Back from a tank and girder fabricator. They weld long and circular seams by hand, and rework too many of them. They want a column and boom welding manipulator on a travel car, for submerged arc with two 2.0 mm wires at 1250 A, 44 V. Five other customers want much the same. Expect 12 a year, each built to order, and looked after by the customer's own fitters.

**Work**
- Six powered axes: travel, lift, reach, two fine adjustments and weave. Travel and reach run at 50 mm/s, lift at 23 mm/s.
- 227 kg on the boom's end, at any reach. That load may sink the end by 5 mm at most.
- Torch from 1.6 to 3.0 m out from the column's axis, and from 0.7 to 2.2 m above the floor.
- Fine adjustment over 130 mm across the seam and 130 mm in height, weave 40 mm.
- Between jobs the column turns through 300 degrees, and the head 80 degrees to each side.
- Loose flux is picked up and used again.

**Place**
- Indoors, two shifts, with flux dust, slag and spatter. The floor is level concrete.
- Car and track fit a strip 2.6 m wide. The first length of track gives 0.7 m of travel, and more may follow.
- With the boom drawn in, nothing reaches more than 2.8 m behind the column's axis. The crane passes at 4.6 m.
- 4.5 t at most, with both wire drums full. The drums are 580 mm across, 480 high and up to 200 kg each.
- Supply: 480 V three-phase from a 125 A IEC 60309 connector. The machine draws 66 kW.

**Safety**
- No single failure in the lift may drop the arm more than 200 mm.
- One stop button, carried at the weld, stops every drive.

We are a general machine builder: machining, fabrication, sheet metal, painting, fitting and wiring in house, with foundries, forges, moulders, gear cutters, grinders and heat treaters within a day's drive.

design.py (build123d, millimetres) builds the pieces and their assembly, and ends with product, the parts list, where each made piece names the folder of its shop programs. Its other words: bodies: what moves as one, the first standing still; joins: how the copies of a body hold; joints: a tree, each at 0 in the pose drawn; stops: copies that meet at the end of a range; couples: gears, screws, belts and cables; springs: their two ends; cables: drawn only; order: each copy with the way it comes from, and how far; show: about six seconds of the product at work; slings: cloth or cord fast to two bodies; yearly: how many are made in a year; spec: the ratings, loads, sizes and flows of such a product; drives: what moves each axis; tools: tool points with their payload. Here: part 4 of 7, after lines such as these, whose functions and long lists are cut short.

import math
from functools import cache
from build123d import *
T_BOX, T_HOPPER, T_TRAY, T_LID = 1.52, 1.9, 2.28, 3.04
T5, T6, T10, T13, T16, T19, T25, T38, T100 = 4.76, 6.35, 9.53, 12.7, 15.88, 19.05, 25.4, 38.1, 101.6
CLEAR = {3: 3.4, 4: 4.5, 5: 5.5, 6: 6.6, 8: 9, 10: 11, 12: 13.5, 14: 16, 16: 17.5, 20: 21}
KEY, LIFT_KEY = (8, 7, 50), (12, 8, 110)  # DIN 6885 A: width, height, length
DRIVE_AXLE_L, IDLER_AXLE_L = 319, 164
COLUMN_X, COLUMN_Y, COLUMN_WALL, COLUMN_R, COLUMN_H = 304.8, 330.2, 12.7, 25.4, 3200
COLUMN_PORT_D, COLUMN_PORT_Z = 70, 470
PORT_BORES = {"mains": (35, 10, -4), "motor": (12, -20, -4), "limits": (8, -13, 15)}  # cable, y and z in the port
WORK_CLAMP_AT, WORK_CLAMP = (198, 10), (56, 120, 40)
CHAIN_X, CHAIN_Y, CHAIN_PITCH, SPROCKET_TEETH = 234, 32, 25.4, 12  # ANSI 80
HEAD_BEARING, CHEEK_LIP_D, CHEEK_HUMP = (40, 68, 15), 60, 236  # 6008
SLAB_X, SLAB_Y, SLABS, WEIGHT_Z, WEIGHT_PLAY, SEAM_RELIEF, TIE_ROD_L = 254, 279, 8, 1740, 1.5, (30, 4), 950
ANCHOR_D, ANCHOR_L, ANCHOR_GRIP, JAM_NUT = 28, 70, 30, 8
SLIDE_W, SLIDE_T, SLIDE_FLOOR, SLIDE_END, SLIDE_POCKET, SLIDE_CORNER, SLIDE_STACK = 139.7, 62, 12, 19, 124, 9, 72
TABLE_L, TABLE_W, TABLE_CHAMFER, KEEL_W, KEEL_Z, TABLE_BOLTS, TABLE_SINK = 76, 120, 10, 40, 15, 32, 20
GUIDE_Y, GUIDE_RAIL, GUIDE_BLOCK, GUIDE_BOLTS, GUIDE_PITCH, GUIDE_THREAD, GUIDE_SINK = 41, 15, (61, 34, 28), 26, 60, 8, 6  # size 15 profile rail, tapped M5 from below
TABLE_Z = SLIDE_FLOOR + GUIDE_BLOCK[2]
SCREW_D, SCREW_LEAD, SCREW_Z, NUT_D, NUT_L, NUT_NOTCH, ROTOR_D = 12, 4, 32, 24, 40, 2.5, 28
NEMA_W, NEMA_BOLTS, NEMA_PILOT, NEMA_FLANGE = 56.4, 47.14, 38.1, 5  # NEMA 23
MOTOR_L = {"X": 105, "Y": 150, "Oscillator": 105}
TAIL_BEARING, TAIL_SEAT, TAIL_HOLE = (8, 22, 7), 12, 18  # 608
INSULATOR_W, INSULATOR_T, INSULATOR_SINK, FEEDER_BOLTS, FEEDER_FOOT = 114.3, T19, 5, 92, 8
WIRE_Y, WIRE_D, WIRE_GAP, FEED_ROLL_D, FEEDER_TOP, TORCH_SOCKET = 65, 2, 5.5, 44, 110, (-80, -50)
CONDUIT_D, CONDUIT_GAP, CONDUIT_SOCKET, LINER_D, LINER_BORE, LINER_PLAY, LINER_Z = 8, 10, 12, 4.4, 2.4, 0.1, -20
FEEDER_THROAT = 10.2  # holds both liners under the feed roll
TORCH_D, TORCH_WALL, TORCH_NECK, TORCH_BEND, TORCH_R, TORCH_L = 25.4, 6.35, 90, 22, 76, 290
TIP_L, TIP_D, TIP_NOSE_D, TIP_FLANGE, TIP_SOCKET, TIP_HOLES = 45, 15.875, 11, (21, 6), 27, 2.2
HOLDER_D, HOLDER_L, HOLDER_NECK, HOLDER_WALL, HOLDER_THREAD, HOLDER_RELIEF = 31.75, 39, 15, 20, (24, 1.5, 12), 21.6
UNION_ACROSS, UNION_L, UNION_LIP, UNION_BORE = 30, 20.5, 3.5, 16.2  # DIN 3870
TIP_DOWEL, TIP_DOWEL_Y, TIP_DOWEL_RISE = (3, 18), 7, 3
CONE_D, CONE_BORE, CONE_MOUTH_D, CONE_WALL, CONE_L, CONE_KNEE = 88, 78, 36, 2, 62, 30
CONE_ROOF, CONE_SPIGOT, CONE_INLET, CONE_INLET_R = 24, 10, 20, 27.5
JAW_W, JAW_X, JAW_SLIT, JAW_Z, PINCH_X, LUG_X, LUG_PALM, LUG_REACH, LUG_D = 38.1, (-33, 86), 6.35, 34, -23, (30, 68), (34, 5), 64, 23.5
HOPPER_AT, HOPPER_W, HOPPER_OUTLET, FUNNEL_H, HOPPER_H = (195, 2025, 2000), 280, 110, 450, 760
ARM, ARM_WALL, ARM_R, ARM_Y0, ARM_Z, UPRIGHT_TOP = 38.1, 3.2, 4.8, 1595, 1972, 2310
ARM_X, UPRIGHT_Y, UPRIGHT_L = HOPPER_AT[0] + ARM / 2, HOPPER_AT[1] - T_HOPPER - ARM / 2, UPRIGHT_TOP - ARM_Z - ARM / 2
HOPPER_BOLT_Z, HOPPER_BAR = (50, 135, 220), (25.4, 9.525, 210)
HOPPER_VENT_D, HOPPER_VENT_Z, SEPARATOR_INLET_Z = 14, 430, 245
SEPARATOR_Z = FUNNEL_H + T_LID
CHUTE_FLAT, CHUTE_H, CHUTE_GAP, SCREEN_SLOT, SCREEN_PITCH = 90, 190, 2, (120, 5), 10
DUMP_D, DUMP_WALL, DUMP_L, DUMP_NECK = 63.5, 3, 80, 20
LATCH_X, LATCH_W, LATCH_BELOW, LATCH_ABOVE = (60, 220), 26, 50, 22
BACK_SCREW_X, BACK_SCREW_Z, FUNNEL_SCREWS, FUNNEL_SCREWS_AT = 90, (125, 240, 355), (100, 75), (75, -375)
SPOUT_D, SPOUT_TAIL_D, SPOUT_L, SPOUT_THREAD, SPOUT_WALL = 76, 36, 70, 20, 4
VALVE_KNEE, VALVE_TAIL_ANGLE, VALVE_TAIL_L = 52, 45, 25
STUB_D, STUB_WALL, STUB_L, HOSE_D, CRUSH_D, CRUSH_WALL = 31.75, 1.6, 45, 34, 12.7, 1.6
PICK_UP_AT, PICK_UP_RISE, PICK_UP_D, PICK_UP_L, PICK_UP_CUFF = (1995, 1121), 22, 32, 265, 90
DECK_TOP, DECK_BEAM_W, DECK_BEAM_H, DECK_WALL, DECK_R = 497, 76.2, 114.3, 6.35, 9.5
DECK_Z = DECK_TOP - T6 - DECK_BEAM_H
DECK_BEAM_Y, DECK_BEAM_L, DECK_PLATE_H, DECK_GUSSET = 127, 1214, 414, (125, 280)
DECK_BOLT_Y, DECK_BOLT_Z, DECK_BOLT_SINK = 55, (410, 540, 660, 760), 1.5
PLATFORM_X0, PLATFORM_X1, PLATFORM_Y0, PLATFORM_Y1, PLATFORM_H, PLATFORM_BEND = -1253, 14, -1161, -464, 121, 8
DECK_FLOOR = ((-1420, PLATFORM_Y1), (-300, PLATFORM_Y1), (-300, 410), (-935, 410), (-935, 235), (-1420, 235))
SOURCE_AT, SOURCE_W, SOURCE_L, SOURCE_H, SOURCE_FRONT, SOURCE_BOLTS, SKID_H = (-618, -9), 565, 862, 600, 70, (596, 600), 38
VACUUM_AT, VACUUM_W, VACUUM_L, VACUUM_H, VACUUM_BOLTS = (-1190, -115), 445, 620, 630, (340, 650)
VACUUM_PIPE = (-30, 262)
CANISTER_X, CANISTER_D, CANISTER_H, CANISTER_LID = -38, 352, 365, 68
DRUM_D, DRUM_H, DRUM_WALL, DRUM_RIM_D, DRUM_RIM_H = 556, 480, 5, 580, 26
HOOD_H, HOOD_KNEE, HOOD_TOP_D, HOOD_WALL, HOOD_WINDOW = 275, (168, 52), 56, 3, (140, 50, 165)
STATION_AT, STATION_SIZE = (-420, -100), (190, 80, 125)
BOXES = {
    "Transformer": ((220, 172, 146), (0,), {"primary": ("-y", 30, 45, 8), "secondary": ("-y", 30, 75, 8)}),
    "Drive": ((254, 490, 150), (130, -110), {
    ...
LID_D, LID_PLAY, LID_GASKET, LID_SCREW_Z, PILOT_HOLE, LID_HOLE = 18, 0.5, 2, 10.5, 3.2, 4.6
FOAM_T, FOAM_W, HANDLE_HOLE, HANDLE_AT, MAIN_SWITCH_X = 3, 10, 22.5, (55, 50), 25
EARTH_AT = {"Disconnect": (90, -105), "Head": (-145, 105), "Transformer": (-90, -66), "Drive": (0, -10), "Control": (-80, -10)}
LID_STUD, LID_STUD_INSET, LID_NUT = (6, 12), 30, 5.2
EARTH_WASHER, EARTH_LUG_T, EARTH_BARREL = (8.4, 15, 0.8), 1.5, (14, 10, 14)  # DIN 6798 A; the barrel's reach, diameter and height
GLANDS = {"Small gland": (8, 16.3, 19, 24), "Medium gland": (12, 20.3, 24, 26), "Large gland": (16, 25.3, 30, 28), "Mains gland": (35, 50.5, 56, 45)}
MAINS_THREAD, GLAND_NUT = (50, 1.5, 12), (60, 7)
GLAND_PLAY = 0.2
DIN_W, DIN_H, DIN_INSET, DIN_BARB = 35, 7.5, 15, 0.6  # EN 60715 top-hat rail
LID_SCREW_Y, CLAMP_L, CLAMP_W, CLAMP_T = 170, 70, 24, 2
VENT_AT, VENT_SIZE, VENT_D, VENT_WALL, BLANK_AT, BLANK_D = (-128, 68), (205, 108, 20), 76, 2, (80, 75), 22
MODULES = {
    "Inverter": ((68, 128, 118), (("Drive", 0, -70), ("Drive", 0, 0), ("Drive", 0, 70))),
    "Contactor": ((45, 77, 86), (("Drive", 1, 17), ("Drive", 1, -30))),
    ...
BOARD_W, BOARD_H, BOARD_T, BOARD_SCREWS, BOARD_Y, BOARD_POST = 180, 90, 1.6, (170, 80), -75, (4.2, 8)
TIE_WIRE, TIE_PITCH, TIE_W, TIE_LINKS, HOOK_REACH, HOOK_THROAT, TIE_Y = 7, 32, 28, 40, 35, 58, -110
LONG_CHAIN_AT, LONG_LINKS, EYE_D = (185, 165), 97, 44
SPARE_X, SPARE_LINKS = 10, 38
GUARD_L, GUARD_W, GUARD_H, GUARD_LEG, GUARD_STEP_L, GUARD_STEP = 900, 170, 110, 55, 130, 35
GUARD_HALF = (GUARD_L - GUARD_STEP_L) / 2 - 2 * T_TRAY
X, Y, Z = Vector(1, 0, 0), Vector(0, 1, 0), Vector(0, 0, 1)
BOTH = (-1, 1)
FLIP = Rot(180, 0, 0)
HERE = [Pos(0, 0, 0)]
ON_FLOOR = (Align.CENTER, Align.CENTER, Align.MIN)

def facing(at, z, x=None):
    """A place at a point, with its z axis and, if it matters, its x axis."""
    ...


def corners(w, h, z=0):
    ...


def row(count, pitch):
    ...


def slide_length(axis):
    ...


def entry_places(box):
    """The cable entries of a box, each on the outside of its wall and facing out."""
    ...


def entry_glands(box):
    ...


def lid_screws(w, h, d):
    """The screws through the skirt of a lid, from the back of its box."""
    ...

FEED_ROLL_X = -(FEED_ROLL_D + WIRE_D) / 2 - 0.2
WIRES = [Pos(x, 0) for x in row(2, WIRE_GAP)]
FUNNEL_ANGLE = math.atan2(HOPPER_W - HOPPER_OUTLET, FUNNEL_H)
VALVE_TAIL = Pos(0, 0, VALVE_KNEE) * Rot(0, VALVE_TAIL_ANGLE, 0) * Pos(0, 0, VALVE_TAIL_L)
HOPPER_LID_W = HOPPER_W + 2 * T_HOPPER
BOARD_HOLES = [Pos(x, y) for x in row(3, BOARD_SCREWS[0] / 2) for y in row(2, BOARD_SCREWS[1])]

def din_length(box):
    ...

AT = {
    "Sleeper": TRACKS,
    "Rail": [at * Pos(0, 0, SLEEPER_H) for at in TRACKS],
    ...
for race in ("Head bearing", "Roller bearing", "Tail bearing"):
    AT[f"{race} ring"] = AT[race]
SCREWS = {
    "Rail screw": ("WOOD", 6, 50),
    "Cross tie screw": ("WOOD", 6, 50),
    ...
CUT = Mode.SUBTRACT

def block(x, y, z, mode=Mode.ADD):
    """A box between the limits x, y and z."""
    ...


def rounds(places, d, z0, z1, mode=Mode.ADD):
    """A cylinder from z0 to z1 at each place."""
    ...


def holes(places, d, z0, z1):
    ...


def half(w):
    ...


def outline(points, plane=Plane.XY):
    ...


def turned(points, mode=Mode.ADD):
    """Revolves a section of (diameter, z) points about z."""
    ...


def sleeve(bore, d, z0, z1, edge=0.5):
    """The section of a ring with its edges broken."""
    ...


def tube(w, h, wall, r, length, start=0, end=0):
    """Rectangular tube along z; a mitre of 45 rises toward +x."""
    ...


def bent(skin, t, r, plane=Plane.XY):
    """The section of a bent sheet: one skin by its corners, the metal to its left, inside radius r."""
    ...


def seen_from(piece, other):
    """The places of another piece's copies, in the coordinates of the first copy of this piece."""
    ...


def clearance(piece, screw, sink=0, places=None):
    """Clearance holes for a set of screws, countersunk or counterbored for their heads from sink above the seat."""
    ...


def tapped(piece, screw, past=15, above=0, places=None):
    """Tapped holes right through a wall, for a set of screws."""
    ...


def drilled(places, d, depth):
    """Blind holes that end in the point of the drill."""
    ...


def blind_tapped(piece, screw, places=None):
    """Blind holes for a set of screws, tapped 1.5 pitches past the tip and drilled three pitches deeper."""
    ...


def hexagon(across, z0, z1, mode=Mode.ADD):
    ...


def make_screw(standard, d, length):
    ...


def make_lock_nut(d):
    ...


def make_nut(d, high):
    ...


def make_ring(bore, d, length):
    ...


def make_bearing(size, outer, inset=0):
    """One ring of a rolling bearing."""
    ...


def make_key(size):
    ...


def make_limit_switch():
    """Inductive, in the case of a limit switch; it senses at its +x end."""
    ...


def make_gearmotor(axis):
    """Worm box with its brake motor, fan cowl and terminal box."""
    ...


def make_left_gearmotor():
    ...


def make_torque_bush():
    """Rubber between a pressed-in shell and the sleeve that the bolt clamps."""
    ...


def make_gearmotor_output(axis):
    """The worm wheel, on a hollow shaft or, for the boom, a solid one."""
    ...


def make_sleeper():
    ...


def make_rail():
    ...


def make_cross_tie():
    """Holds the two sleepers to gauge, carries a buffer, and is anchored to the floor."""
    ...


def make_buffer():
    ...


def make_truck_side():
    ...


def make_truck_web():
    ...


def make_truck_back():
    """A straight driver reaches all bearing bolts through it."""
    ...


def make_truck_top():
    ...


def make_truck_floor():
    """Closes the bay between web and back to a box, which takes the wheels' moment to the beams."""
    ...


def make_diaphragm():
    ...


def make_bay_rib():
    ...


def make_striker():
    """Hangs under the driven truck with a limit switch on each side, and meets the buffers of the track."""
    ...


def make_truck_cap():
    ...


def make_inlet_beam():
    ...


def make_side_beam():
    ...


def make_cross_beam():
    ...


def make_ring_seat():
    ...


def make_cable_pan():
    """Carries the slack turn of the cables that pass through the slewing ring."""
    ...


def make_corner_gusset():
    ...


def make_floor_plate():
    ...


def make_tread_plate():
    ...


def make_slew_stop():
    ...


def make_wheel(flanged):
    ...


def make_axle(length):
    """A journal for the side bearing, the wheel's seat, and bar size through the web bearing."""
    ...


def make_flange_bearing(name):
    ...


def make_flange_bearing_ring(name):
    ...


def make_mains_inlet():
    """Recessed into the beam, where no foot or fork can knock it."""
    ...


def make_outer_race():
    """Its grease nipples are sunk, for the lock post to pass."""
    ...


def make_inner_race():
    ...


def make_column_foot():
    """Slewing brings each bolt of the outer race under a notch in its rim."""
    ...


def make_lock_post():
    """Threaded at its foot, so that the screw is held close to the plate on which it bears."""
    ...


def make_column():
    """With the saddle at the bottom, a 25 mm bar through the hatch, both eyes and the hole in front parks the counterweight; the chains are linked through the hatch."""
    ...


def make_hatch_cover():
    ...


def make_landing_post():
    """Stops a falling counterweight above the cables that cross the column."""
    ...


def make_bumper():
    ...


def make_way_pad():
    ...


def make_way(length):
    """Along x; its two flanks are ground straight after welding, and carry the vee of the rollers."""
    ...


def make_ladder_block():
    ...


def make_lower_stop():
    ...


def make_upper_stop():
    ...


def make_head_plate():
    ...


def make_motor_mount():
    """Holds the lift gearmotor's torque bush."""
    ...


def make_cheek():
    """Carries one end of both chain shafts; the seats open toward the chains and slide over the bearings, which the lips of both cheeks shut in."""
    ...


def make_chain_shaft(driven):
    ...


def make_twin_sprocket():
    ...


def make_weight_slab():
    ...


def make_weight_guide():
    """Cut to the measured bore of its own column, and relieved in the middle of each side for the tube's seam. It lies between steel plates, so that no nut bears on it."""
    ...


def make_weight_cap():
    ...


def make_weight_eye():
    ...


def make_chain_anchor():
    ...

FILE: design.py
def make_guide_block():
    length, w, high = GUIDE_BLOCK
    with BuildPart() as carriage:
        block(half(length), half(w), (4.3, high))
        block(half(length), half(GUIDE_RAIL + 0.1), (0, GUIDE_RAIL + 0.05), CUT)
        with Locations(*[(0, s * GUIDE_RAIL / 2, 8) for s in BOTH]):
            Box(length, 2.9, 3.9)
        holes(corners(GUIDE_BOLTS, GUIDE_BOLTS), 4, high - 6, high)
    return carriage.part


def make_table():
    with BuildPart() as table:
        block(half(TABLE_L), half(TABLE_W), (TABLE_Z, SLIDE_STACK))
        chamfer(table.edges().filter_by(Axis.Z), TABLE_CHAMFER)
        block(half(TABLE_L), half(KEEL_W), (KEEL_Z, TABLE_Z))
        holes([facing((0, 0, SCREW_Z), X)], NUT_D, *half(TABLE_L))
        holes(HERE, 6, SCREW_Z, SLIDE_STACK)
        clearance("Table", "Table screw", sink=TABLE_SINK, places=seen_from("Table", "Table screw")[:8])
        blind_tapped("Table", "Stack screw", places=corners(TABLE_BOLTS, TABLE_BOLTS, SLIDE_STACK + SLIDE_FLOOR))
    return table.part


def make_slide_motor(axis):
    length = MOTOR_L[axis]
    with BuildPart() as motor:
        Box(NEMA_W, NEMA_W, length, align=ON_FLOOR)
        with Locations(*corners(NEMA_W, NEMA_W, NEMA_FLANGE)):
            Box(19, 19, length, align=ON_FLOOR, mode=CUT)
        rounds(HERE, NEMA_PILOT, -1.6, 0)
        if axis == "Y":
            rounds(HERE, NEMA_W - 4, length, length + 18)
            block(half(36), (-32, 78), (length + 18, length + 68))
        holes(corners(NEMA_BOLTS, NEMA_BOLTS), CLEAR[5], 0, NEMA_FLANGE)
        holes(HERE, SCREW_D + 0.2, -2, 10)
        holes(HERE, ROTOR_D + 0.5, 10, 70)
    return motor.part


def make_ball_screw(axis):
    """The motor's rotor and its shaft, which is the ball screw."""
    end = TAIL_SEAT - slide_length(axis)
    with BuildPart() as screw:
        rounds(HERE, ROTOR_D, 10.2, 69.8)
        rounds(HERE, SCREW_D, end, 11)
        rounds(HERE, TAIL_BEARING[0], end - TAIL_BEARING[2] - 1, end)
    return screw.part


def make_ball_nut():
    with BuildPart() as nut:
        turned(sleeve(SCREW_D + 0.1, NUT_D - 0.03, *half(NUT_L)))
        block(half(NUT_D), (NUT_D / 2 - NUT_NOTCH, NUT_D), half(6.2), CUT)
    return nut.part


def make_insulator():
    """The heads of its screws lie deep, clear of the live feeder."""
    with BuildPart() as plate:
        Box(INSULATOR_W, INSULATOR_W, INSULATOR_T, align=ON_FLOOR)
        clearance("Insulator", "Stack screw", INSULATOR_SINK, corners(TABLE_BOLTS, TABLE_BOLTS, INSULATOR_T - INSULATOR_SINK))
        tapped("Insulator", "Feeder screw")
    return plate.part


def make_feeder():
    """Twin-wire feeder: foot, gearbox, motor, pressure roll, straightener, two conduit sockets and torch socket; the wires run down z."""
    wires, face = Pos(0, WIRE_Y), WIRE_Y - 9
    with BuildPart() as feeder:
        block(half(INSULATOR_W - 6), (0, FEEDER_FOOT), half(INSULATOR_W - 6))
        block((-52, 38), (0, face), half(70))
        rounds([facing((0, 34, 0), X)], 50, 38, 150)
        rounds([facing((0, 34, 0), X)], 42, 150, 175)
        block(half(34), (face - 12, face), (TORCH_SOCKET[0], FEEDER_TOP))
        rounds([facing((WIRE_D / 2 + 15.2, face, 0), Y)], 30, 0, 17)
        rounds([facing((34, face + 9, 0), X)], 10, -6, 14)
        rounds([facing((48, face + 9, 0), X)], 28, 0, 12)
        rounds([facing((9.5 * (-1) ** k, face, z), Y) for k, z in enumerate((48, 63, 78))], 16, 0, 16)
        block(half(34), (face, WIRE_Y + 17), (FEEDER_TOP - 16, FEEDER_TOP))
        block(half(34), (face, WIRE_Y + TORCH_D / 2 + 7.5), (TORCH_SOCKET[0], TORCH_SOCKET[1] + 14))
        holes([wires], FEEDER_THROAT, TORCH_SOCKET[1], TORCH_SOCKET[1] + 14)
        inlets = [wires * Pos(0, y) for y in row(2, CONDUIT_GAP)]
        holes(inlets, CONDUIT_D + GLAND_PLAY, FEEDER_TOP - CONDUIT_SOCKET, FEEDER_TOP)
        holes(inlets, 2 * WIRE_D, FEEDER_TOP - 16, FEEDER_TOP)
        holes([wires], TORCH_D + 0.05, *TORCH_SOCKET)
        holes([facing((FEED_ROLL_X, face, 0), Y)], 16.2, -30, 0)
        holes([facing((FEED_ROLL_X, face, 0), Y)], 40.4, -42.2, -29.8)
        tapped("Feeder", "Torch set screw", past=2, above=2)
        clearance("Feeder", "Feeder screw", sink=face)
    return feeder.part


def make_feed_roll():
    with BuildPart() as roll:
        rounds(HERE, FEED_ROLL_D, -8, 8)
        rounds(HERE, 16, -40, 8)
        rounds(HERE, 40, -51, -39)
        hexagon(19, 8, 15)
    return roll.part


def torch_sweep(bore, d, aside, start, end):
    """A tube along the torch's neck, bend and stem, so far toward the inside of the bend; it ends so far past the tip's seat."""
    with BuildLine(Plane.XZ) as path:
        neck = Line((aside, start), (aside, TORCH_NECK))
        knee = JernArc(neck @ 1, neck % 1, TORCH_R - aside, -TORCH_BEND)
        Line(knee @ 1, knee @ 1 + (knee % 1) * (TORCH_L + end))
    with BuildSketch(Plane((aside, 0, start))) as section:
        Circle(d / 2)
        Circle(bore / 2, mode=CUT)
    sweep(section.sketch, path.line)


def make_torch_tube():
    with BuildPart() as torch:
        torch_sweep(TORCH_D - 2 * TORCH_WALL, TORCH_D, 0, 0, -HOLDER_WALL)
    return torch.part


def make_liner(side):
    """A close-wound spiral that leads one wire from the feed roll into its socket in the tip."""
    with BuildPart() as liner:
        torch_sweep(LINER_BORE, LINER_D, side * WIRE_GAP / 2, TORCH_SOCKET[1] - LINER_Z, TIP_SOCKET)
    return liner.part


def make_current_clamp():
    """A slit jaw on the torch tube, for the lugs of the three electrode leads."""
    with BuildPart() as jaw:
        block(JAW_X, half(JAW_W), (0, JAW_W))
        holes(HERE, TORCH_D, 0, JAW_W)
        block((JAW_X[0], 0), half(JAW_SLIT), (0, JAW_W), CUT)
        pinch = seen_from("Current clamp", "Pinch screw")
        holes(pinch, CLEAR[8], -JAW_W / 2, 0)
        holes(pinch, 8, -JAW_W, -JAW_W / 2)
        holes(seen_from("Current clamp", "Cable lug")[1:], 12, -JAW_W, 0)
    return jaw.part


def make_cable_lug():
    w, t = LUG_PALM
    barrel = [facing((LUG_REACH, 0, LUG_D / 2), X)]
    with BuildPart() as lug:
        block((-w / 2, LUG_REACH / 2), half(w), (0, t))
        rounds(barrel, LUG_D, -0.6 * LUG_REACH, 0)
        holes(HERE, CLEAR[12], 0, t)
    return lug.part


def tip_holder_blank():
    d, _, length = HOLDER_THREAD
    with BuildPart() as blank:
        turned([(0, 0), (d - 2, 0), (d, -1), (d, -length), (HOLDER_RELIEF, -length), (HOLDER_RELIEF, -HOLDER_NECK), (HOLDER_D, -HOLDER_NECK), (HOLDER_D, -HOLDER_L),
                (TORCH_D + 0.05, -HOLDER_L), (TORCH_D + 0.05, -HOLDER_WALL), (0, -HOLDER_WALL)])
    return blank.part


def make_tip_holder():
    """Brazed onto the torch tube; the liners pass through its wall, and the tip seats on its face."""
    with BuildPart() as holder:
        add(tip_holder_blank())
        holes(WIRES, LINER_D + LINER_PLAY, -HOLDER_WALL, 0)
        holes([Pos(0, TIP_DOWEL_Y)], TIP_DOWEL[0], -HOLDER_WALL, 0)
    return holder.part


def contact_tip_blank():
    flange, thick = TIP_FLANGE
    with BuildPart() as blank:
        turned([(0, 0), (flange - 1, 0), (flange, 0.5), (flange, thick), (TIP_D, thick), (TIP_D, TIP_SOCKET), (TIP_NOSE_D, TIP_L), (0, TIP_L)])
    return blank.part


def make_contact_tip():
    """Pushes straight onto liners and dowel, so that its holes keep their line to the seam; the floor of each socket is a cone that leads the wire in."""
    with BuildPart() as tip:
        add(contact_tip_blank())
        drilled([at * FLIP for at in WIRES], LINER_D + LINER_PLAY, TIP_SOCKET)
        holes(WIRES, TIP_HOLES, TIP_SOCKET, TIP_L)
        drilled([Pos(0, TIP_DOWEL_Y) * FLIP], TIP_DOWEL[0] + 0.1, TIP_DOWEL_RISE + 0.5)
    return tip.part


def make_union_nut():
    lip = TIP_FLANGE[1]
    with BuildPart() as nut:
        hexagon(UNION_ACROSS, lip + UNION_LIP - UNION_L, lip + UNION_LIP)
        holes(HERE, HOLDER_THREAD[0], -UNION_L, lip)
        holes(HERE, UNION_BORE, lip, lip + UNION_LIP)
    return nut.part


def make_dowel(d, length):
    with BuildPart() as dowel:
        Cylinder(d / 2, length, align=ON_FLOOR)
        chamfer(dowel.edges().filter_by(GeomType.CIRCLE), 0.1 * d)
    return dowel.part


def make_cone_insulator():
    """Keeps the flux cone off the live torch; the flux hose plugs into it."""
    bore, step = HOLDER_D + 0.1, CONE_ROOF - CONE_SPIGOT
    with BuildPart() as roof:
        turned([(bore, 0), (CONE_D - 2, 0), (CONE_D, 1), (CONE_D, step), (CONE_BORE, step), (CONE_BORE, CONE_ROOF - 1), (CONE_BORE - 2, CONE_ROOF), (bore, CONE_ROOF)])
        holes([Pos(CONE_INLET_R, 0)], CONE_INLET, 0, CONE_ROOF)
        tapped("Cone insulator", "Insulator set screw", past=3, above=10)
    return roof.part


def make_flux_cone():
    """Narrows to lay the flux round the tip, and comes off for the union nut."""
    bore = CONE_BORE + 0.1
    with BuildPart() as cone:
        turned([(bore, 0), (CONE_D, 0), (CONE_D, CONE_KNEE - 2 * CONE_WALL), (CONE_MOUTH_D, CONE_L), (CONE_MOUTH_D - 2 * CONE_WALL, CONE_L), (CONE_MOUTH_D - 2 * CONE_WALL, CONE_L - CONE_WALL), (bore, CONE_KNEE)])
        tapped("Flux cone", "Cone set screw", past=2, above=2)
    return cone.part


def make_hopper_arm():
    with BuildPart() as arm:
        tube(ARM, ARM, ARM_WALL, ARM_R, UPRIGHT_Y - ARM_Y0, end=45)
    return arm.part


def make_hopper_upright():
    with BuildPart() as upright:
        tube(ARM, ARM, ARM_WALL, ARM_R, UPRIGHT_L, start=-45)
        holes(seen_from("Hopper upright", "Crush sleeve"), CRUSH_D, 0, ARM)
    return upright.part


def make_crush_sleeve():
    """Takes the clamping force of a hopper bolt through the upright."""
    return make_ring(CRUSH_D - 2 * CRUSH_WALL, CRUSH_D, ARM)


def make_upright_plug():
    with BuildPart() as plug:
        with BuildSketch():
            RectangleRounded(ARM, ARM, ARM_R)
        extrude(amount=4)
        with BuildSketch():
            RectangleRounded(ARM - 2 * ARM_WALL, ARM - 2 * ARM_WALL, 3)
        extrude(amount=-12)
    return plug.part


def make_hopper_wall(back):
    """Of the feed funnel, which is open to the air."""
    start, t = -T_HOPPER * back, T_HOPPER
    with BuildPart() as wall:
        extrude(outline([(start, 0), (HOPPER_OUTLET + t, 0), (HOPPER_W + t, FUNNEL_H), (start, FUNNEL_H)]), t)
        if back:
            clearance("Hopper back", "Hopper bolt")
            holes(seen_from("Hopper back", "Hopper screw")[:3], PILOT_HOLE, -t, 0)
        else:
            holes([Pos(HOPPER_W / 2, HOPPER_VENT_Z)], HOPPER_VENT_D, 0, t)
    return wall.part


def make_hopper_panel(inlet):
    """Two walls of the separator, which alone is under vacuum."""
    w = HOPPER_LID_W / 2
    with BuildPart() as panel:
        extrude(bent([(w, -w), (w, w), (T_HOPPER - w, w)], T_HOPPER, T_HOPPER), HOPPER_H - SEPARATOR_Z)
        holes(seen_from("Hopper panel", "Lid screw")[-1:], PILOT_HOLE, -8, 0)
        if inlet:
            holes(seen_from("Inlet panel", "Hose stub")[1:], STUB_D - 2 * STUB_WALL, -T_HOPPER, 0)
    return panel.part


def make_separator_floor():
    with BuildPart() as floor:
        Box(HOPPER_LID_W, HOPPER_LID_W, T_LID, align=ON_FLOOR)
        holes(HERE, DUMP_D, 0, T_LID)
    return floor.part


def make_chute():
    """Leads the sifted flux to the dump valve; the screen lies on its edges."""
    w, flat = HOPPER_W / 2 - CHUTE_GAP, CHUTE_FLAT / 2
    with BuildPart() as chute:
        extrude(bent([(-w, CHUTE_H), (-w, w - flat), (-flat, 0), (flat, 0), (w, w - flat), (w, CHUTE_H)], T_HOPPER, T_HOPPER, Plane.XZ), HOPPER_W / 2, both=True)
        holes(HERE, DUMP_D, 0, T_HOPPER)
    return chute.part


def make_slag_screen():
    w, length = HOPPER_W - CHUTE_GAP, SCREEN_SLOT[0]
    with BuildPart() as screen:
        with BuildSketch():
            RectangleRounded(w, w, 2 * T_HOPPER)
            with GridLocations(length + SCREEN_PITCH, SCREEN_PITCH, 2, int(w / SCREEN_PITCH) - 2):
                Rectangle(*SCREEN_SLOT, mode=CUT)
        extrude(amount=T_HOPPER)
    return screen.part


def duckbill(d, lips):
    with BuildPart() as bill:
        rounds(HERE, d, -DUMP_L, 0)
        extrude(outline([(-d, 0), (-d, -DUMP_NECK), (-d / 2 - 1, -DUMP_NECK), (-lips / 2, -DUMP_L), (lips / 2, -DUMP_L), (d / 2 + 1, -DUMP_NECK), (d, -DUMP_NECK), (d, 0)], Plane.XZ),
                d, both=True, mode=Mode.INTERSECT)
    return bill.part


def make_dump_valve():
    """The vacuum sucks its lips shut; when the vacuum pauses, the flux falls through into the funnel."""
    outside, inside = duckbill(DUMP_D, 2 * DUMP_WALL), duckbill(DUMP_D - 2 * DUMP_WALL, 0.2)
    with BuildPart() as valve:
        add(outside)
        add(inside, mode=CUT)
        turned([(DUMP_D - 2 * DUMP_WALL, 0), (DUMP_D + 4 * DUMP_WALL, 0), (DUMP_D + 4 * DUMP_WALL, DUMP_WALL), (DUMP_D - 2 * DUMP_WALL, DUMP_WALL)])
    return valve.part


def make_hopper_latch():
    with BuildPart() as latch:
        block(half(LATCH_W), (-LATCH_BELOW, -6), (0, 2))
        block(half(LATCH_W - 8), (-LATCH_BELOW - 6, -10), (2, 11))
        block(half(LATCH_W - 8), (T_LID + 4, LATCH_ABOVE), (0, 9))
        with BuildSketch(Plane.XY.offset(5)):
            with Locations((0, -6)):
                RectangleRounded(LATCH_W, 2 * LATCH_ABOVE, 5)
                RectangleRounded(LATCH_W - 6, 2 * LATCH_ABOVE - 6, 2, mode=CUT)
        extrude(amount=3)
    return latch.part


def make_funnel_plate():
    slant = FUNNEL_H / math.cos(FUNNEL_ANGLE) - T_HOPPER * math.tan(FUNNEL_ANGLE)
    with BuildPart() as plate:
        extrude(outline([(0, 0), (0, -slant), (HOPPER_W - slant * math.sin(FUNNEL_ANGLE), -slant), (HOPPER_W, 0)]), T_HOPPER)
        holes([Pos(*FUNNEL_SCREWS_AT) * at for at in corners(*FUNNEL_SCREWS)], PILOT_HOLE, 0, T_HOPPER)
    return plate.part


def make_hopper_floor():
    with BuildPart() as floor:
        Box(HOPPER_OUTLET + 2 * T_HOPPER, HOPPER_OUTLET + 2 * T_HOPPER, T_LID, align=ON_FLOOR)
        holes(HERE, SPOUT_D - 2 * SPOUT_WALL, 0, T_LID)
    return floor.part


def make_hopper_bar():
    with BuildPart() as bar:
        Box(*HOPPER_BAR, align=ON_FLOOR)
        tapped("Hopper bar", "Hopper bolt")
    return bar.part


def make_spout():
    throat = SPOUT_L - SPOUT_THREAD
    with BuildPart() as spout:
        turned([(SPOUT_D - 2 * SPOUT_WALL, 0), (SPOUT_D, 0), (SPOUT_D, 8), (SPOUT_TAIL_D, throat + 4), (SPOUT_TAIL_D, SPOUT_L), (24, SPOUT_L), (24, throat)])
    return spout.part


def make_flux_valve():
    """Its bent hose tail throws the hose's slack to the side, where it keeps its fall."""
    with BuildPart() as valve:
        rounds(HERE, 24, -14, 0)
        block(half(44), half(44), (0, 40))
        rounds([facing((0, -22, 20), -Y)], 36, 0, 45)
        with BuildLine() as passage:
            FilletPolyline((0, 0, -14), (0, 0, VALVE_KNEE), VALVE_TAIL.position, radius=CONE_INLET)
        for d, mode in ((CONE_INLET, Mode.ADD), (14, CUT)):
            with BuildSketch(Plane.XY.offset(-14)) as section:
                Circle(d / 2)
            sweep(section.sketch, passage.line, mode=mode)
    return valve.part


def make_hose_stub():
    return make_ring(STUB_D - 2 * STUB_WALL, STUB_D, STUB_L)


def make_hose_cuff():
    """The rubber end of a vacuum hose, with its worm clip."""
    d, start, end = HOSE_D + 6, 10, STUB_L + 15
    with BuildPart() as cuff:
        turned([(STUB_D, start), (d, start), (d, end), (HOSE_D + 0.2, end), (HOSE_D + 0.2, STUB_L), (STUB_D, STUB_L)])
        turned([(d, 2 * start), (d + 2, 2 * start), (d + 2, 3 * start), (d, 3 * start)])
        rounds([facing((0, d / 2 + 4, 2.5 * start), X)], 9, -10, 10)
    return cuff.part


def make_pick_up_nozzle():
    """Sucks the unmelted flux off the seam; it hangs on the end of its hose."""
    d, length = PICK_UP_D, PICK_UP_L
    with BuildPart() as nozzle:
        turned([(d + 0.2, 0), (d + 10, 0), (d + 10, 0.4 * length), (d, 0.4 * length + 8), (d, length), (d - 4, length), (d - 4, PICK_UP_CUFF), (d + 0.2, PICK_UP_CUFF)])
        split(bisect_by=Plane((0, 0, length - d / 2), z_dir=(0, 1, 1.2)), keep=Keep.BOTTOM)
    return nozzle.part


# ---------------------------------------------------------------- deck


def make_deck_mount():
    with BuildPart() as mount:
        block(half(COLUMN_Y), (0, DECK_PLATE_H), (0, T19))
        holes([Pos(0, COLUMN_PORT_Z - DECK_Z)], COLUMN_PORT_D, 0, T19)
        clearance("Deck mount", "Deck bolt", sink=DECK_BOLT_SINK)
    return mount.part


def make_port_gland():
    """Grips the three cables that cross the slewing ring."""
    neck = T19 + COLUMN_WALL
    with BuildPart() as gland:
        turned([(0, -neck), (COLUMN_PORT_D, -neck), (COLUMN_PORT_D, 0), (COLUMN_PORT_D + 20, 0), (COLUMN_PORT_D + 20, 6), (0, 6)])
        for d, y, z in PORT_BORES.values():
            holes([Pos(y, -z)], d + GLAND_PLAY, -neck, 6)
    return gland.part


def make_work_clamp():
    """Ends the work leads; parked on the column's foot."""
    w, length, high = WORK_CLAMP
    with BuildPart() as clamp:
        Box(w, length, high, align=ON_FLOOR)
        fillet(clamp.edges().filter_by(Axis.Z), 8)
        block(half(w), (-length / 2, -length / 12), (0.25 * high, 0.75 * high), CUT)
        rounds([Pos(0, -length / 3)], 16, high / 2, 2 * high)
        rounds([facing((0, -length / 3, 2 * high - 8), Y)], 8, -25, 25)
    return clamp.part


def make_deck_tube(length):
    with BuildPart() as beam:
        tube(DECK_BEAM_W, DECK_BEAM_H, DECK_WALL, DECK_R, length)
    return beam.part


def make_deck_floor():
    with BuildPart() as floor:
        extrude(outline(DECK_FLOOR), T6)
        clearance("Deck floor", "Unit bolt")
    return floor.part


def make_platform():
    """A pan, drawn upside down, that is open toward the power source."""
    w, length, knee = (PLATFORM_X1 - PLATFORM_X0) / 2, PLATFORM_Y1 - PLATFORM_Y0, PLATFORM_BEND + T6
    with BuildPart() as pan:
        extrude(bent([(-w, PLATFORM_H), (-w, 0), (w, 0), (w, PLATFORM_H)], T6, PLATFORM_BEND, Plane.XZ), knee - length)
        extrude(bent([(0, 0), (length, 0), (length, PLATFORM_H)], T6, PLATFORM_BEND, Plane.YZ), w - knee, both=True)
        block(half(2 * w), (length - T6, length), (knee + T6, PLATFORM_H))
        for s in BOTH:
            block((s * w, s * (w - T6)), (0, length - T6 - 0.5), (knee + T6, PLATFORM_H))
    return pan.part


def skids(bolts, along_x, overhang=15):
    """Two feet under a bought unit, each with an ear for a bolt at both ends."""
    long, wide = bolts if along_x else bolts[::-1]
    for s in BOTH:
        across = (s * wide / 2 - 20, s * wide / 2 + 20)
        for span, high in ((half(long + 2 * overhang), 4), (half(long - 40), SKID_H)):
            block(*((span, across) if along_x else (across, span)), (0, high))
    holes(corners(*bolts), CLEAR[10], 0, 4)


def make_power_source():
    top = SKID_H + SOURCE_H
    with BuildPart() as source:
        block(half(SOURCE_W), (-SOURCE_L / 2, SOURCE_L / 2 - SOURCE_FRONT), (SKID_H, top))
        fillet(source.edges().filter_by(Axis.Y).group_by(Axis.Z)[-1], 18)
        skids(SOURCE_BOLTS, along_x=True)
        with Locations(*[(x, -SOURCE_L / 2, SKID_H + 250 + z) for x in row(6, 88) for z in row(12, 24)]):
            Box(76, 16, 11, mode=CUT)
        with Locations(Pos(0, 40, top + 18) * Rot(0, 90, 0)):
            Torus(26, 7)
    return source.part


def make_power_source_front():
    """Bezel with the control panel, six banks of louvres and the stud cover."""
    face = SOURCE_FRONT
    with BuildPart() as front:
        block(half(SOURCE_W), (0, face), (0, SOURCE_H))
        fillet(front.edges().filter_by(Axis.Y).group_by(Axis.Z)[-1], 18)
        block(half(SOURCE_W - 44), (face - 40, face), (395, SOURCE_H - 22), CUT)
        block(half(SOURCE_W), (face - 14, face), (150, 375), CUT)
        block(half(SOURCE_W), (face - 6, face), (62, 138), CUT)
        with Locations(*[(x, face - 14, 268 + z) for x in row(6, 90) for z in row(10, 16)]):
            Box(78, 30, 8, mode=CUT)
        for x, z, d in ((112, 515, 30), (-22, 495, 46), (118, 455, 12), (60, 455, 12), (-118, 450, 12)):
            rounds([facing((x, face - 40, z), Y)], d, 0, 20)
        block((-215, -175), (face - 40, face - 32), (425, 462))
    return front.part


def make_vacuum_unit():
    top = SKID_H + VACUUM_H
    with BuildPart() as unit:
        block(half(VACUUM_W), half(VACUUM_L), (SKID_H, top))
        fillet(unit.edges().filter_by(Axis.Z), 8)
        skids(VACUUM_BOLTS, along_x=False)
        block((-VACUUM_W / 2 - 16, -VACUUM_W / 2), half(VACUUM_L - 30), (SKID_H + 15, top - 15))
        rounds([Pos(-VACUUM_W / 2 - 12, 12 - VACUUM_L / 2, SKID_H + z) for z in (90, 480)], 16, 0, 60)
        block((-52, 22), (VACUUM_L / 2, VACUUM_L / 2 + 55), (top - 290, top - 175))
        rounds([facing((-15, VACUUM_L / 2 + 55, top - 230), Y)], 34, 0, 18)
        rounds([Pos(*VACUUM_PIPE, top)], 54, 0, 130)
        with Locations(*[Pos(180, s * 270, top + 18) * Rot(90, 0, 0) for s in BOTH]):
            Torus(17, 5)
    return unit.part


def make_canister():
    with BuildPart() as canister:
        with BuildSketch(Plane.XZ):
            with BuildLine():
                rim = CANISTER_D / 2 + 4
                Polyline((0, CANISTER_H + CANISTER_LID), (0, 0), (CANISTER_D / 2, 0), (CANISTER_D / 2, CANISTER_H), (rim, CANISTER_H), (rim, CANISTER_H + 18))
                Spline((rim, CANISTER_H + 18), (rim - 45, CANISTER_H + CANISTER_LID - 12), (0, CANISTER_H + CANISTER_LID), tangents=((0, 1), (-1, 0)))
            make_face()
        revolve(axis=Axis.Z)
        rounds([Pos(35, 10 - CANISTER_D / 2)], 50, 0, CANISTER_H - 25)
        with PolarLocations(CANISTER_D / 2 + 2, 3, start_angle=-5):
            with Locations((0, 0, CANISTER_H - 22)):
                Box(20, 24, 64)
    return canister.part


def make_wire_drum():
    with BuildPart() as drum:
        Cylinder(DRUM_D / 2, DRUM_H, align=ON_FLOOR)
        holes(HERE, DRUM_D - 2 * DRUM_WALL, DRUM_WALL, DRUM_H)
    return drum.part


def make_drum_hoop():
    with BuildPart() as hoop:
        turned([(DRUM_D, 0), (DRUM_RIM_D - 14, 0), (DRUM_RIM_D - 14, DRUM_RIM_H / 2), (DRUM_RIM_D, DRUM_RIM_H * 0.7), (DRUM_RIM_D, DRUM_RIM_H), (DRUM_D, DRUM_RIM_H)])
    return hoop.part


def make_drum_hood():
    """Pay-off cone with its flared brim and a window."""
    (knee, high), top, wall = HOOD_KNEE, HOOD_TOP_D / 2, HOOD_WALL
    w, low, lintel = HOOD_WINDOW
    with BuildPart() as hood:
        with BuildSketch(Plane.XZ) as section:
            Polygon((DRUM_RIM_D / 2, 0), (DRUM_RIM_D / 2, wall), (knee + 30, 18), (top, HOOD_H), (6, HOOD_H), (6, HOOD_H - wall), (top - 2, HOOD_H - wall),
                    (knee + 28, 18 - wall), (DRUM_D / 2 - DRUM_WALL, 0), align=None)
            for corner in ((knee + 30, 18), (knee + 28, 18 - wall)):
                fillet(section.vertices().sort_by_distance(corner)[0], 2 * high)
        revolve(axis=Axis.Z)
        with BuildSketch(Plane.YZ) as window:
            with Locations((0, (low + lintel) / 2)):
                Rectangle(w, lintel - low)
            fillet(window.vertices().group_by(Axis.Y)[0], w / 2 - 10)
        extrude(amount=DRUM_D, mode=CUT)
    return hood.part


def make_button_station():
    """A pendant that is carried to the weld: axis selector, speed knob, two jog buttons, weld and reset."""
    w, depth, high = STATION_SIZE
    with BuildPart() as station:
        Box(w, depth, high, align=ON_FLOOR)
        fillet(station.edges().filter_by(Axis.Y), 8)
        block(half(w - 12), (-depth / 2 - 4, 0), (6, high - 6))
        operators = [facing((x, -depth / 2 - 4, high / 2 + z), -Y) for x in row(3, 56) for z in row(2, 46)]
        rounds(operators, 29, 0, 12)
        with Locations(*operators[:2]):
            block(half(7), half(28), (12, 24))
    return station.part


def make_stop_button():
    with BuildPart() as button:
        turned([(0, 0), (29, 0), (29, 14), (40, 16), (40, 24), (28, 30), (0, 30)])
    return button.part


# ---------------------------------------------------------------- boxes


def pan(w, h, depth):
    """A sheet with four walls folded up and its corners closed."""
    t, knee = T_BOX, 2 * T_BOX
    extrude(bent([(-w / 2, depth), (-w / 2, 0), (w / 2, 0), (w / 2, depth)], t, t, Plane.XZ), h / 2 - knee, both=True)
    extrude(bent([(-h / 2, depth), (-h / 2, 0), (h / 2, 0), (h / 2, depth)], t, t, Plane.YZ), w / 2 - knee, both=True)
    for s in BOTH:
        block((s * w / 2, s * (w / 2 - t)), half(h), (knee + t, depth))
        block(half(w - 2 * t - 0.5), (s * h / 2, s * (h / 2 - t)), (knee + t, depth))


def make_box(box):
    name, size = f"{box} box", BOXES[box][0]
    with BuildPart() as case:
        pan(*size)
        for gland, at in zip(entry_glands(box), entry_places(box)):
            holes([at], GLANDS[gland][1], -T_BOX, 0)
        holes(lid_screws(*size), PILOT_HOLE, -8, 0)
        clearance(name, "Guide box screw" if box == "Guide" else "Box screw")
        if box in EARTH_AT:
            holes([Pos(*EARTH_AT[box])], CLEAR[8], 0, T_BOX)
        if box == "Drive":
            holes(seen_from(name, "Vent hood"), VENT_D, -T_BOX, 0)
            holes(seen_from(name, "Box plug"), BLANK_D, -T_BOX, 0)
        if box == "Disconnect":
            holes(seen_from(name, "Switch handle"), HANDLE_HOLE, -T_BOX, 0)
        if box == "Control":
            holes(seen_from(name, "Board post"), BOARD_POST[0], 0, T_BOX)
    return case.part


def make_lid(w, h, port=0, port_at=HERE):
    skirt = 2 * (LID_PLAY + T_BOX)
    with BuildPart() as lid:
        pan(w + skirt, h + skirt, LID_D)
        holes([Pos(0, 0, LID_GASKET + T_BOX) * FLIP * at for at in lid_screws(w, h, 0)], LID_HOLE, -T_BOX, 0)
        if port:
            holes(port_at, port, 0, T_BOX)
    return lid.part

def make_box_lid(box):
    w, h, _ = BOXES[box][0]
    if box not in EARTH_AT:
        return make_lid(w, h)
    return make_lid(w, h, LID_STUD[0], [seen_from(f"{box} lid", "Lid stud")[list(EARTH_AT).index(box)]])


def make_lid_stud():
    d, length = LID_STUD
    with BuildPart() as stud:
        turned([(0, 0), (d, 0), (d, length - 0.6), (d - 1.2, length), (0, length)])
    return stud.part


def make_earth_lug(screw):
    """A ring terminal whose barrel stands up beside the screw."""
    bore, ring, (reach, d, high) = screw + 0.4, EARTH_WASHER[1], EARTH_BARREL
    with BuildPart() as lug:
        rounds(HERE, ring, 0, EARTH_LUG_T)
        block((0, reach), half(d - 2), (0, EARTH_LUG_T))
        rounds([Pos(reach, 0)], d, 0, high)
        holes(HERE, bore, 0, EARTH_LUG_T)
    return lug.part


def make_gasket(box):
    """Foam tape in a lid; the rim of the box squeezes it from 3 to 2, by a third."""
    w, h = (size + 2 * LID_PLAY for size in (BOXES[box][0][:2] if box in BOXES else (HOPPER_LID_W, HOPPER_LID_W)))
    with BuildPart() as gasket:
        Box(w, h, FOAM_T, align=ON_FLOOR)
        chamfer(gasket.edges().group_by(Axis.Z)[0], 1.2)
        block(half(w - 2 * FOAM_W), half(h - 2 * FOAM_W), (0, FOAM_T), CUT)
    return gasket.part


def make_hopper_lid():
    return make_lid(HOPPER_LID_W, HOPPER_LID_W, STUB_D - 2 * STUB_WALL)


def make_din_rail(box):
    w, hat = DIN_W / 2, 13.5
    with BuildPart() as rail:
        side = [(hat, 0), (hat, DIN_H - 1), (w, DIN_H - 1), (w, DIN_H), (hat - 1, DIN_H), (hat - 1, 1)]
        extrude(outline(side + [(-y, z) for y, z in side[::-1]], Plane.YZ), din_length(box) / 2, both=True)
        holes([Pos(x, 0) for x in row(2, din_length(box) - 18)], CLEAR[6], 0, 1)
    return rail.part


def make_module(name):
    """Switchgear that clips onto a top-hat rail, with a terminal step at top and bottom."""
    w, h, depth = MODULES[name][0]
    with BuildPart() as module:
        block(half(w - 1), half(h), (-4, depth))
        block(half(w), half(DIN_W), (-1, 0), CUT)
        block(half(w), half(DIN_W - 2 * DIN_BARB), (-4, 0), CUT)
        for s in BOTH:
            block(half(w), (s * (DIN_W / 2 + 1.5), s * (DIN_W / 2 + 3)), (-4, 14), CUT)
            block(half(w), (s * h / 2, s * (h / 2 - 12)), (0.7 * depth, depth), CUT)
        block(half(w - 12), half(h / 3), (depth - 1, depth), CUT)
    return module.part


def make_gland(name):
    """Its dome nut squeezes a seal onto one cable. The small ones snap into their holes; the mains gland has a thread and a nut."""
    cable_d, hole, across, length = GLANDS[name]
    thread_d, _, thread_l = MAINS_THREAD
    neck = [(hole - 3, -T_BOX - 3), *barbed_neck(hole)] if name != "Mains gland" else [(thread_d - 6, -thread_l), (thread_d, -thread_l), (thread_d, 0)]
    with BuildPart() as gland:
        turned([*neck, (across + 2, 0), (across + 2, 2), (hole, 2), (hole, 0.5 * length), (across - 1, 0.5 * length), (across - 1, 0.85 * length), (cable_d + 4, length), (0, length),
                (0, 0), (neck[0][0], 0)])
        hexagon(across, 2, 0.25 * length)
        hexagon(across, 0.4 * length, 0.7 * length)
        holes(HERE, cable_d + GLAND_PLAY, 0, length)
    return gland.part


def make_gland_nut():
    with BuildPart() as nut:
        hexagon(GLAND_NUT[0], 0, GLAND_NUT[1])
        holes(HERE, MAINS_THREAD[0], 0, GLAND_NUT[1])
    return nut.part


def barbed_neck(d):
    """The section of a neck that snaps into a hole in the wall of a box."""
    return [(d - 1, -T_BOX - 3), (d + 1.2, -T_BOX), (d, -T_BOX), (d, 0)]


def make_vent_hood():
    """Open at the bottom, so that the inverters' heat gets out and no rain gets in."""
    (length, w, high), t = VENT_SIZE, VENT_WALL
    with BuildPart() as hood:
        block(half(length), half(w), (0, high))
        fillet(hood.edges().group_by(Axis.Z)[-1].filter_by(lambda edge: edge.center().X > 1 - length / 2), 2 * t)
        block((-length / 2, length / 2 - t), half(w - 2 * t), (t, high - t), CUT)
        turned([(0, -T_BOX - 3), *barbed_neck(VENT_D), (0, 0)])
        holes(HERE, VENT_D - 2 * t, -T_BOX - 3, t)
    return hood.part


def make_box_plug():
    with BuildPart() as plug:
        turned([(BLANK_D - 4, -T_BOX - 3), *barbed_neck(BLANK_D), (BLANK_D + 6, 0), (BLANK_D + 6, 1), (BLANK_D, 3), (0, 3), (0, 0), (BLANK_D - 4, 0)])
    return plug.part


def make_switch_handle():
    """Works the main switch through the side of its box, which is free toward the drum platform."""
    shaft = (BOXES["Disconnect"][0][0] - MODULES["Main switch"][0][0] + 1) / 2 - MAIN_SWITCH_X
    with BuildPart() as handle:
        block(half(65), half(65), (0, 10))
        fillet(handle.edges().filter_by(Axis.Z), 6)
        rounds(HERE, 50, 10, 16)
        block(half(14), half(62), (16, 32))
        turned([(0, -T_BOX - 3), *barbed_neck(HANDLE_HOLE), (0, 0)])
        block(half(8), half(8), (-shaft, 0))
    return handle.part


def make_door_clamp():
    """Lies on the lid's skirt, with its heel on the wall of the box."""
    heel = CLAMP_W * 3 / 4
    with BuildPart() as clamp:
        block(half(CLAMP_L), (heel - CLAMP_W, heel), (0, CLAMP_T))
        block(half(CLAMP_L), (heel - CLAMP_T, heel), (-LID_PLAY - T_BOX, 0))
        holes(HERE, LID_HOLE, 0, CLAMP_T)
    return clamp.part


def make_interlock_board():
    with BuildPart() as board:
        Box(BOARD_W, BOARD_H, BOARD_T, align=ON_FLOOR)
        holes(BOARD_HOLES, 3.2, 0, BOARD_T)
    return board.part


# ---------------------------------------------------------------- chains, loose guards and stand


def links(count, top):
    """Round-link chain that hangs from a bar along x."""
    flat = []
    for turn, plane in enumerate((Plane.YZ, Plane.XZ)):
        with BuildSketch(plane) as sketch:
            with Locations(*[(0, top - TIE_PITCH * (k + 0.5)) for k in range(turn, count, 2)]):
                SlotOverall(TIE_PITCH + 2 * TIE_WIRE - 1, TIE_W, rotation=90)
                SlotOverall(TIE_PITCH - 1, TIE_W - 2 * TIE_WIRE, rotation=90, mode=CUT)
        flat.append(sketch.sketch)
    for sketch, plane in zip(flat, (Plane.YZ, Plane.XZ)):
        extrude(sketch.moved(Pos(-plane.z_dir * TIE_WIRE / 2)), TIE_WIRE, dir=plane.z_dir)


def make_transport_chain():
    """Hangs from a grab hook, whose tip bears at the origin."""
    reach, drop = HOOK_REACH, HOOK_THROAT
    with BuildPart() as chain:
        hook = [(-6, 0), (6, 0), (8, 4), (reach, 4), (reach, -drop), (-6, -drop), (-6, -drop - 10), (reach + 4, -drop - 10), (reach + 12, -drop), (reach + 12, 8), (reach + 4, 16), (-6, 16)]
        extrude(outline(hook, Plane.XZ), TIE_WIRE / 2, both=True)
        links(TIE_LINKS, -drop - 6)
    return chain.part


def make_long_chain():
    """Hangs from an eye bolt, between the column and the saddle."""
    eye = [facing((0, 0, -EYE_D / 2), Y)]
    with BuildPart() as chain:
        rounds(eye, EYE_D - 4, *half(TIE_WIRE + 1))
        holes(eye, EYE_D - 22, *half(TIE_WIRE + 1))
        rounds(HERE, 26, -6, 0)
        rounds(HERE, 12, 0, 18)
        links(LONG_LINKS, 6 - EYE_D)
    return chain.part


def make_spare_chain():
    """A spare length of lift chain, hung by its end block."""
    pins = [facing((0, -20 - k * CHAIN_PITCH, 14), X) for k in range(SPARE_LINKS)]
    with BuildPart() as chain:
        block(half(33), (-22, 14), (0, 28))
        holes(HERE, CLEAR[8], 0, 28)
        with BuildSketch(Plane.YZ.offset(8), Plane.YZ.offset(-15)):
            with Locations((-20, 14)):
                Rectangle((SPARE_LINKS - 1) * CHAIN_PITCH, 16, align=(Align.MAX, Align.CENTER))
            with Locations(*[(at.position.Y, 14) for at in pins]):
                Circle(11.5)
        extrude(amount=7)
        rounds(pins, 14, -8, 8)
    return chain.part


def gable(sunk=0):
    w = GUARD_W / 2
    return [(w, 0), (w, GUARD_LEG - sunk), (0, GUARD_H - sunk), (-w, GUARD_LEG - sunk), (-w, 0)]


def make_guard(length=GUARD_HALF, sunk=0):
    """Each guard is two roofs between end plates, with a lower one in the middle."""
    with BuildPart() as guard:
        extrude(bent(gable(sunk), T_TRAY, T_TRAY), length)
    return guard.part


def make_guard_end():
    with BuildPart() as end:
        extrude(outline(gable()), T_TRAY)
    return end.part


def make_stand_tube(length):
    with BuildPart() as member:
        tube(ARM, ARM, ARM_WALL, ARM_R, length)
    return member.part


def placed(name, piece):
    return [at * piece for at in AT[name]]


if __name__ == "__main__":
    assembly = Compound(children=[
        *placed("Sleeper", make_sleeper()),  # Sleeper
        *placed("Rail", make_rail()),  # Rail
        *placed("Rail screw", make_screw(*SCREWS["Rail screw"])),  # Rail screw
        *placed("Cross tie", make_cross_tie()),  # Cross tie
        *placed("Cross tie screw", make_screw(*SCREWS["Cross tie screw"])),  # Cross tie screw
        *placed("Buffer", make_buffer()),  # Buffer
        *placed("Truck side", make_truck_side()),  # Truck side
        *placed("Truck web", make_truck_web()),  # Truck web
        *placed("Truck back", make_truck_back()),  # Truck back
        *placed("Truck top", make_truck_top()),  # Truck top
        *placed("Diaphragm", make_diaphragm()),  # Diaphragm
        *placed("Truck floor", make_truck_floor()),  # Truck floor
        *placed("Bay rib", make_bay_rib()),  # Bay rib
        *placed("Striker", make_striker()),  # Striker
        *placed("Truck cap", make_truck_cap()),  # Truck cap
        *placed("Cap screw", make_screw(*SCREWS["Cap screw"])),  # Cap screw
        *placed("Inlet beam", make_inlet_beam()),  # Inlet beam
        *placed("Side beam", make_side_beam()),  # Side beam
        *placed("Cross beam", make_cross_beam()),  # Cross beam
        *placed("Ring seat", make_ring_seat()),  # Ring seat
        *placed("Cable pan", make_cable_pan()),  # Cable pan
        *placed("Corner gusset", make_corner_gusset()),  # Corner gusset
        *placed("Floor plate", make_floor_plate()),  # Floor plate
        *placed("Tread plate", make_tread_plate()),  # Tread plate
        *placed("Slew stop", make_slew_stop()),  # Slew stop
        *placed("Flanged wheel", make_wheel(True)),  # Flanged wheel
        *placed("Plain wheel", make_wheel(False)),  # Plain wheel
        *placed("Drive axle", make_axle(DRIVE_AXLE_L)),  # Drive axle
        *placed("Idler axle", make_axle(IDLER_AXLE_L)),  # Idler axle
        *placed("Axle key", make_key(KEY)),  # Axle key
        *placed("Wheel set screw", make_screw(*SCREWS["Wheel set screw"])),  # Wheel set screw
        *placed("Web bearing", make_flange_bearing("Web")),  # Web bearing
        *placed("Web bearing ring", make_flange_bearing_ring("Web")),  # Web bearing ring
        *placed("Side bearing", make_flange_bearing("Side")),  # Side bearing
        *placed("Side bearing ring", make_flange_bearing_ring("Side")),  # Side bearing ring
        *placed("Web bearing bolt", make_screw(*SCREWS["Web bearing bolt"])),  # Web bearing bolt
        *placed("Side bearing bolt", make_screw(*SCREWS["Side bearing bolt"])),  # Side bearing bolt
        *placed("Bearing set screw", make_screw(*SCREWS["Bearing set screw"])),  # Bearing set screw
        *placed("Car gearmotor", make_gearmotor("Car")),  # Car gearmotor
        *placed("Car output", make_gearmotor_output("Car")),  # Car output
        *placed("Left car gearmotor", make_left_gearmotor()),  # Left car gearmotor
        *placed("Left car output", make_gearmotor_output("Car")),  # Left car output
        *placed("Torque bush", make_torque_bush()),  # Torque bush
        *placed("Torque bolt", make_screw(*SCREWS["Torque bolt"])),  # Torque bolt
        *placed("Limit switch", make_limit_switch()),  # Limit switch
        *placed("Switch screw", make_screw(*SCREWS["Switch screw"])),  # Switch screw
        *placed("Mains inlet", make_mains_inlet()),  # Mains inlet
        *placed("Inlet screw", make_screw(*SCREWS["Inlet screw"])),  # Inlet screw
        *placed("Outer race", make_outer_race()),  # Outer race
        *placed("Outer race bolt", make_screw(*SCREWS["Outer race bolt"])),  # Outer race bolt
        *placed("Inner race", make_inner_race()),  # Inner race
        *placed("Inner race bolt", make_screw(*SCREWS["Inner race bolt"])),  # Inner race bolt
        *placed("Column foot", make_column_foot()),  # Column foot
        *placed("Lock post", make_lock_post()),  # Lock post
        *placed("Lock screw", make_screw(*SCREWS["Lock screw"])),  # Lock screw
        *placed("Column", make_column()),  # Column
        *placed("Way pad", make_way_pad()),  # Way pad
        *placed("Column way", make_way(COLUMN_H)),  # Column way
        *placed("Landing post", make_landing_post()),  # Landing post
        *placed("Bumper", make_bumper()),  # Bumper
        *placed("Hatch cover", make_hatch_cover()),  # Hatch cover
        *placed("Hatch screw", make_screw(*SCREWS["Hatch screw"])),  # Hatch screw
        *placed("Ladder block", make_ladder_block()),  # Ladder block
        *placed("Lower stop", make_lower_stop()),  # Lower stop
        *placed("Upper stop", make_upper_stop()),  # Upper stop
        *placed("Upper stop screw", make_screw(*SCREWS["Upper stop screw"])),  # Upper stop screw
        *placed("Head plate", make_head_plate()),  # Head plate
        *placed("Head screw", make_screw(*SCREWS["Head screw"])),  # Head screw
        *placed("Motor mount", make_motor_mount()),  # Motor mount
        *placed("Cheek", make_cheek()),  # Cheek
        *placed("Cheek screw", make_screw(*SCREWS["Cheek screw"])),  # Cheek screw
        *placed("Head bearing", make_bearing(HEAD_BEARING, outer=True)),  # Head bearing
        *placed("Drive shaft", make_chain_shaft(True)),  # Drive shaft
        *placed("Idler shaft", make_chain_shaft(False)),  # Idler shaft
        *placed("Twin sprocket", make_twin_sprocket()),  # Twin sprocket
        *placed("Shaft key", make_key(LIFT_KEY)),  # Shaft key
        *placed("Lift gearmotor", make_gearmotor("Lift")),  # Lift gearmotor
        *placed("Lift output", make_gearmotor_output("Lift")),  # Lift output
        *placed("Weight slab", make_weight_slab()),  # Weight slab
        *placed("Weight guide", make_weight_guide()),  # Weight guide
        *placed("Tie rod", make_screw("ROD", 16, TIE_ROD_L)),  # Tie rod
        *placed("Tie nut", make_lock_nut(16)),  # Tie nut
        *placed("Weight cap", make_weight_cap()),  # Weight cap
        *placed("Weight eye", make_weight_eye()),  # Weight eye
        *placed("Jam nut", make_nut(16, JAM_NUT)),  # Jam nut
        *placed("Chain anchor", make_chain_anchor()),  # Chain anchor
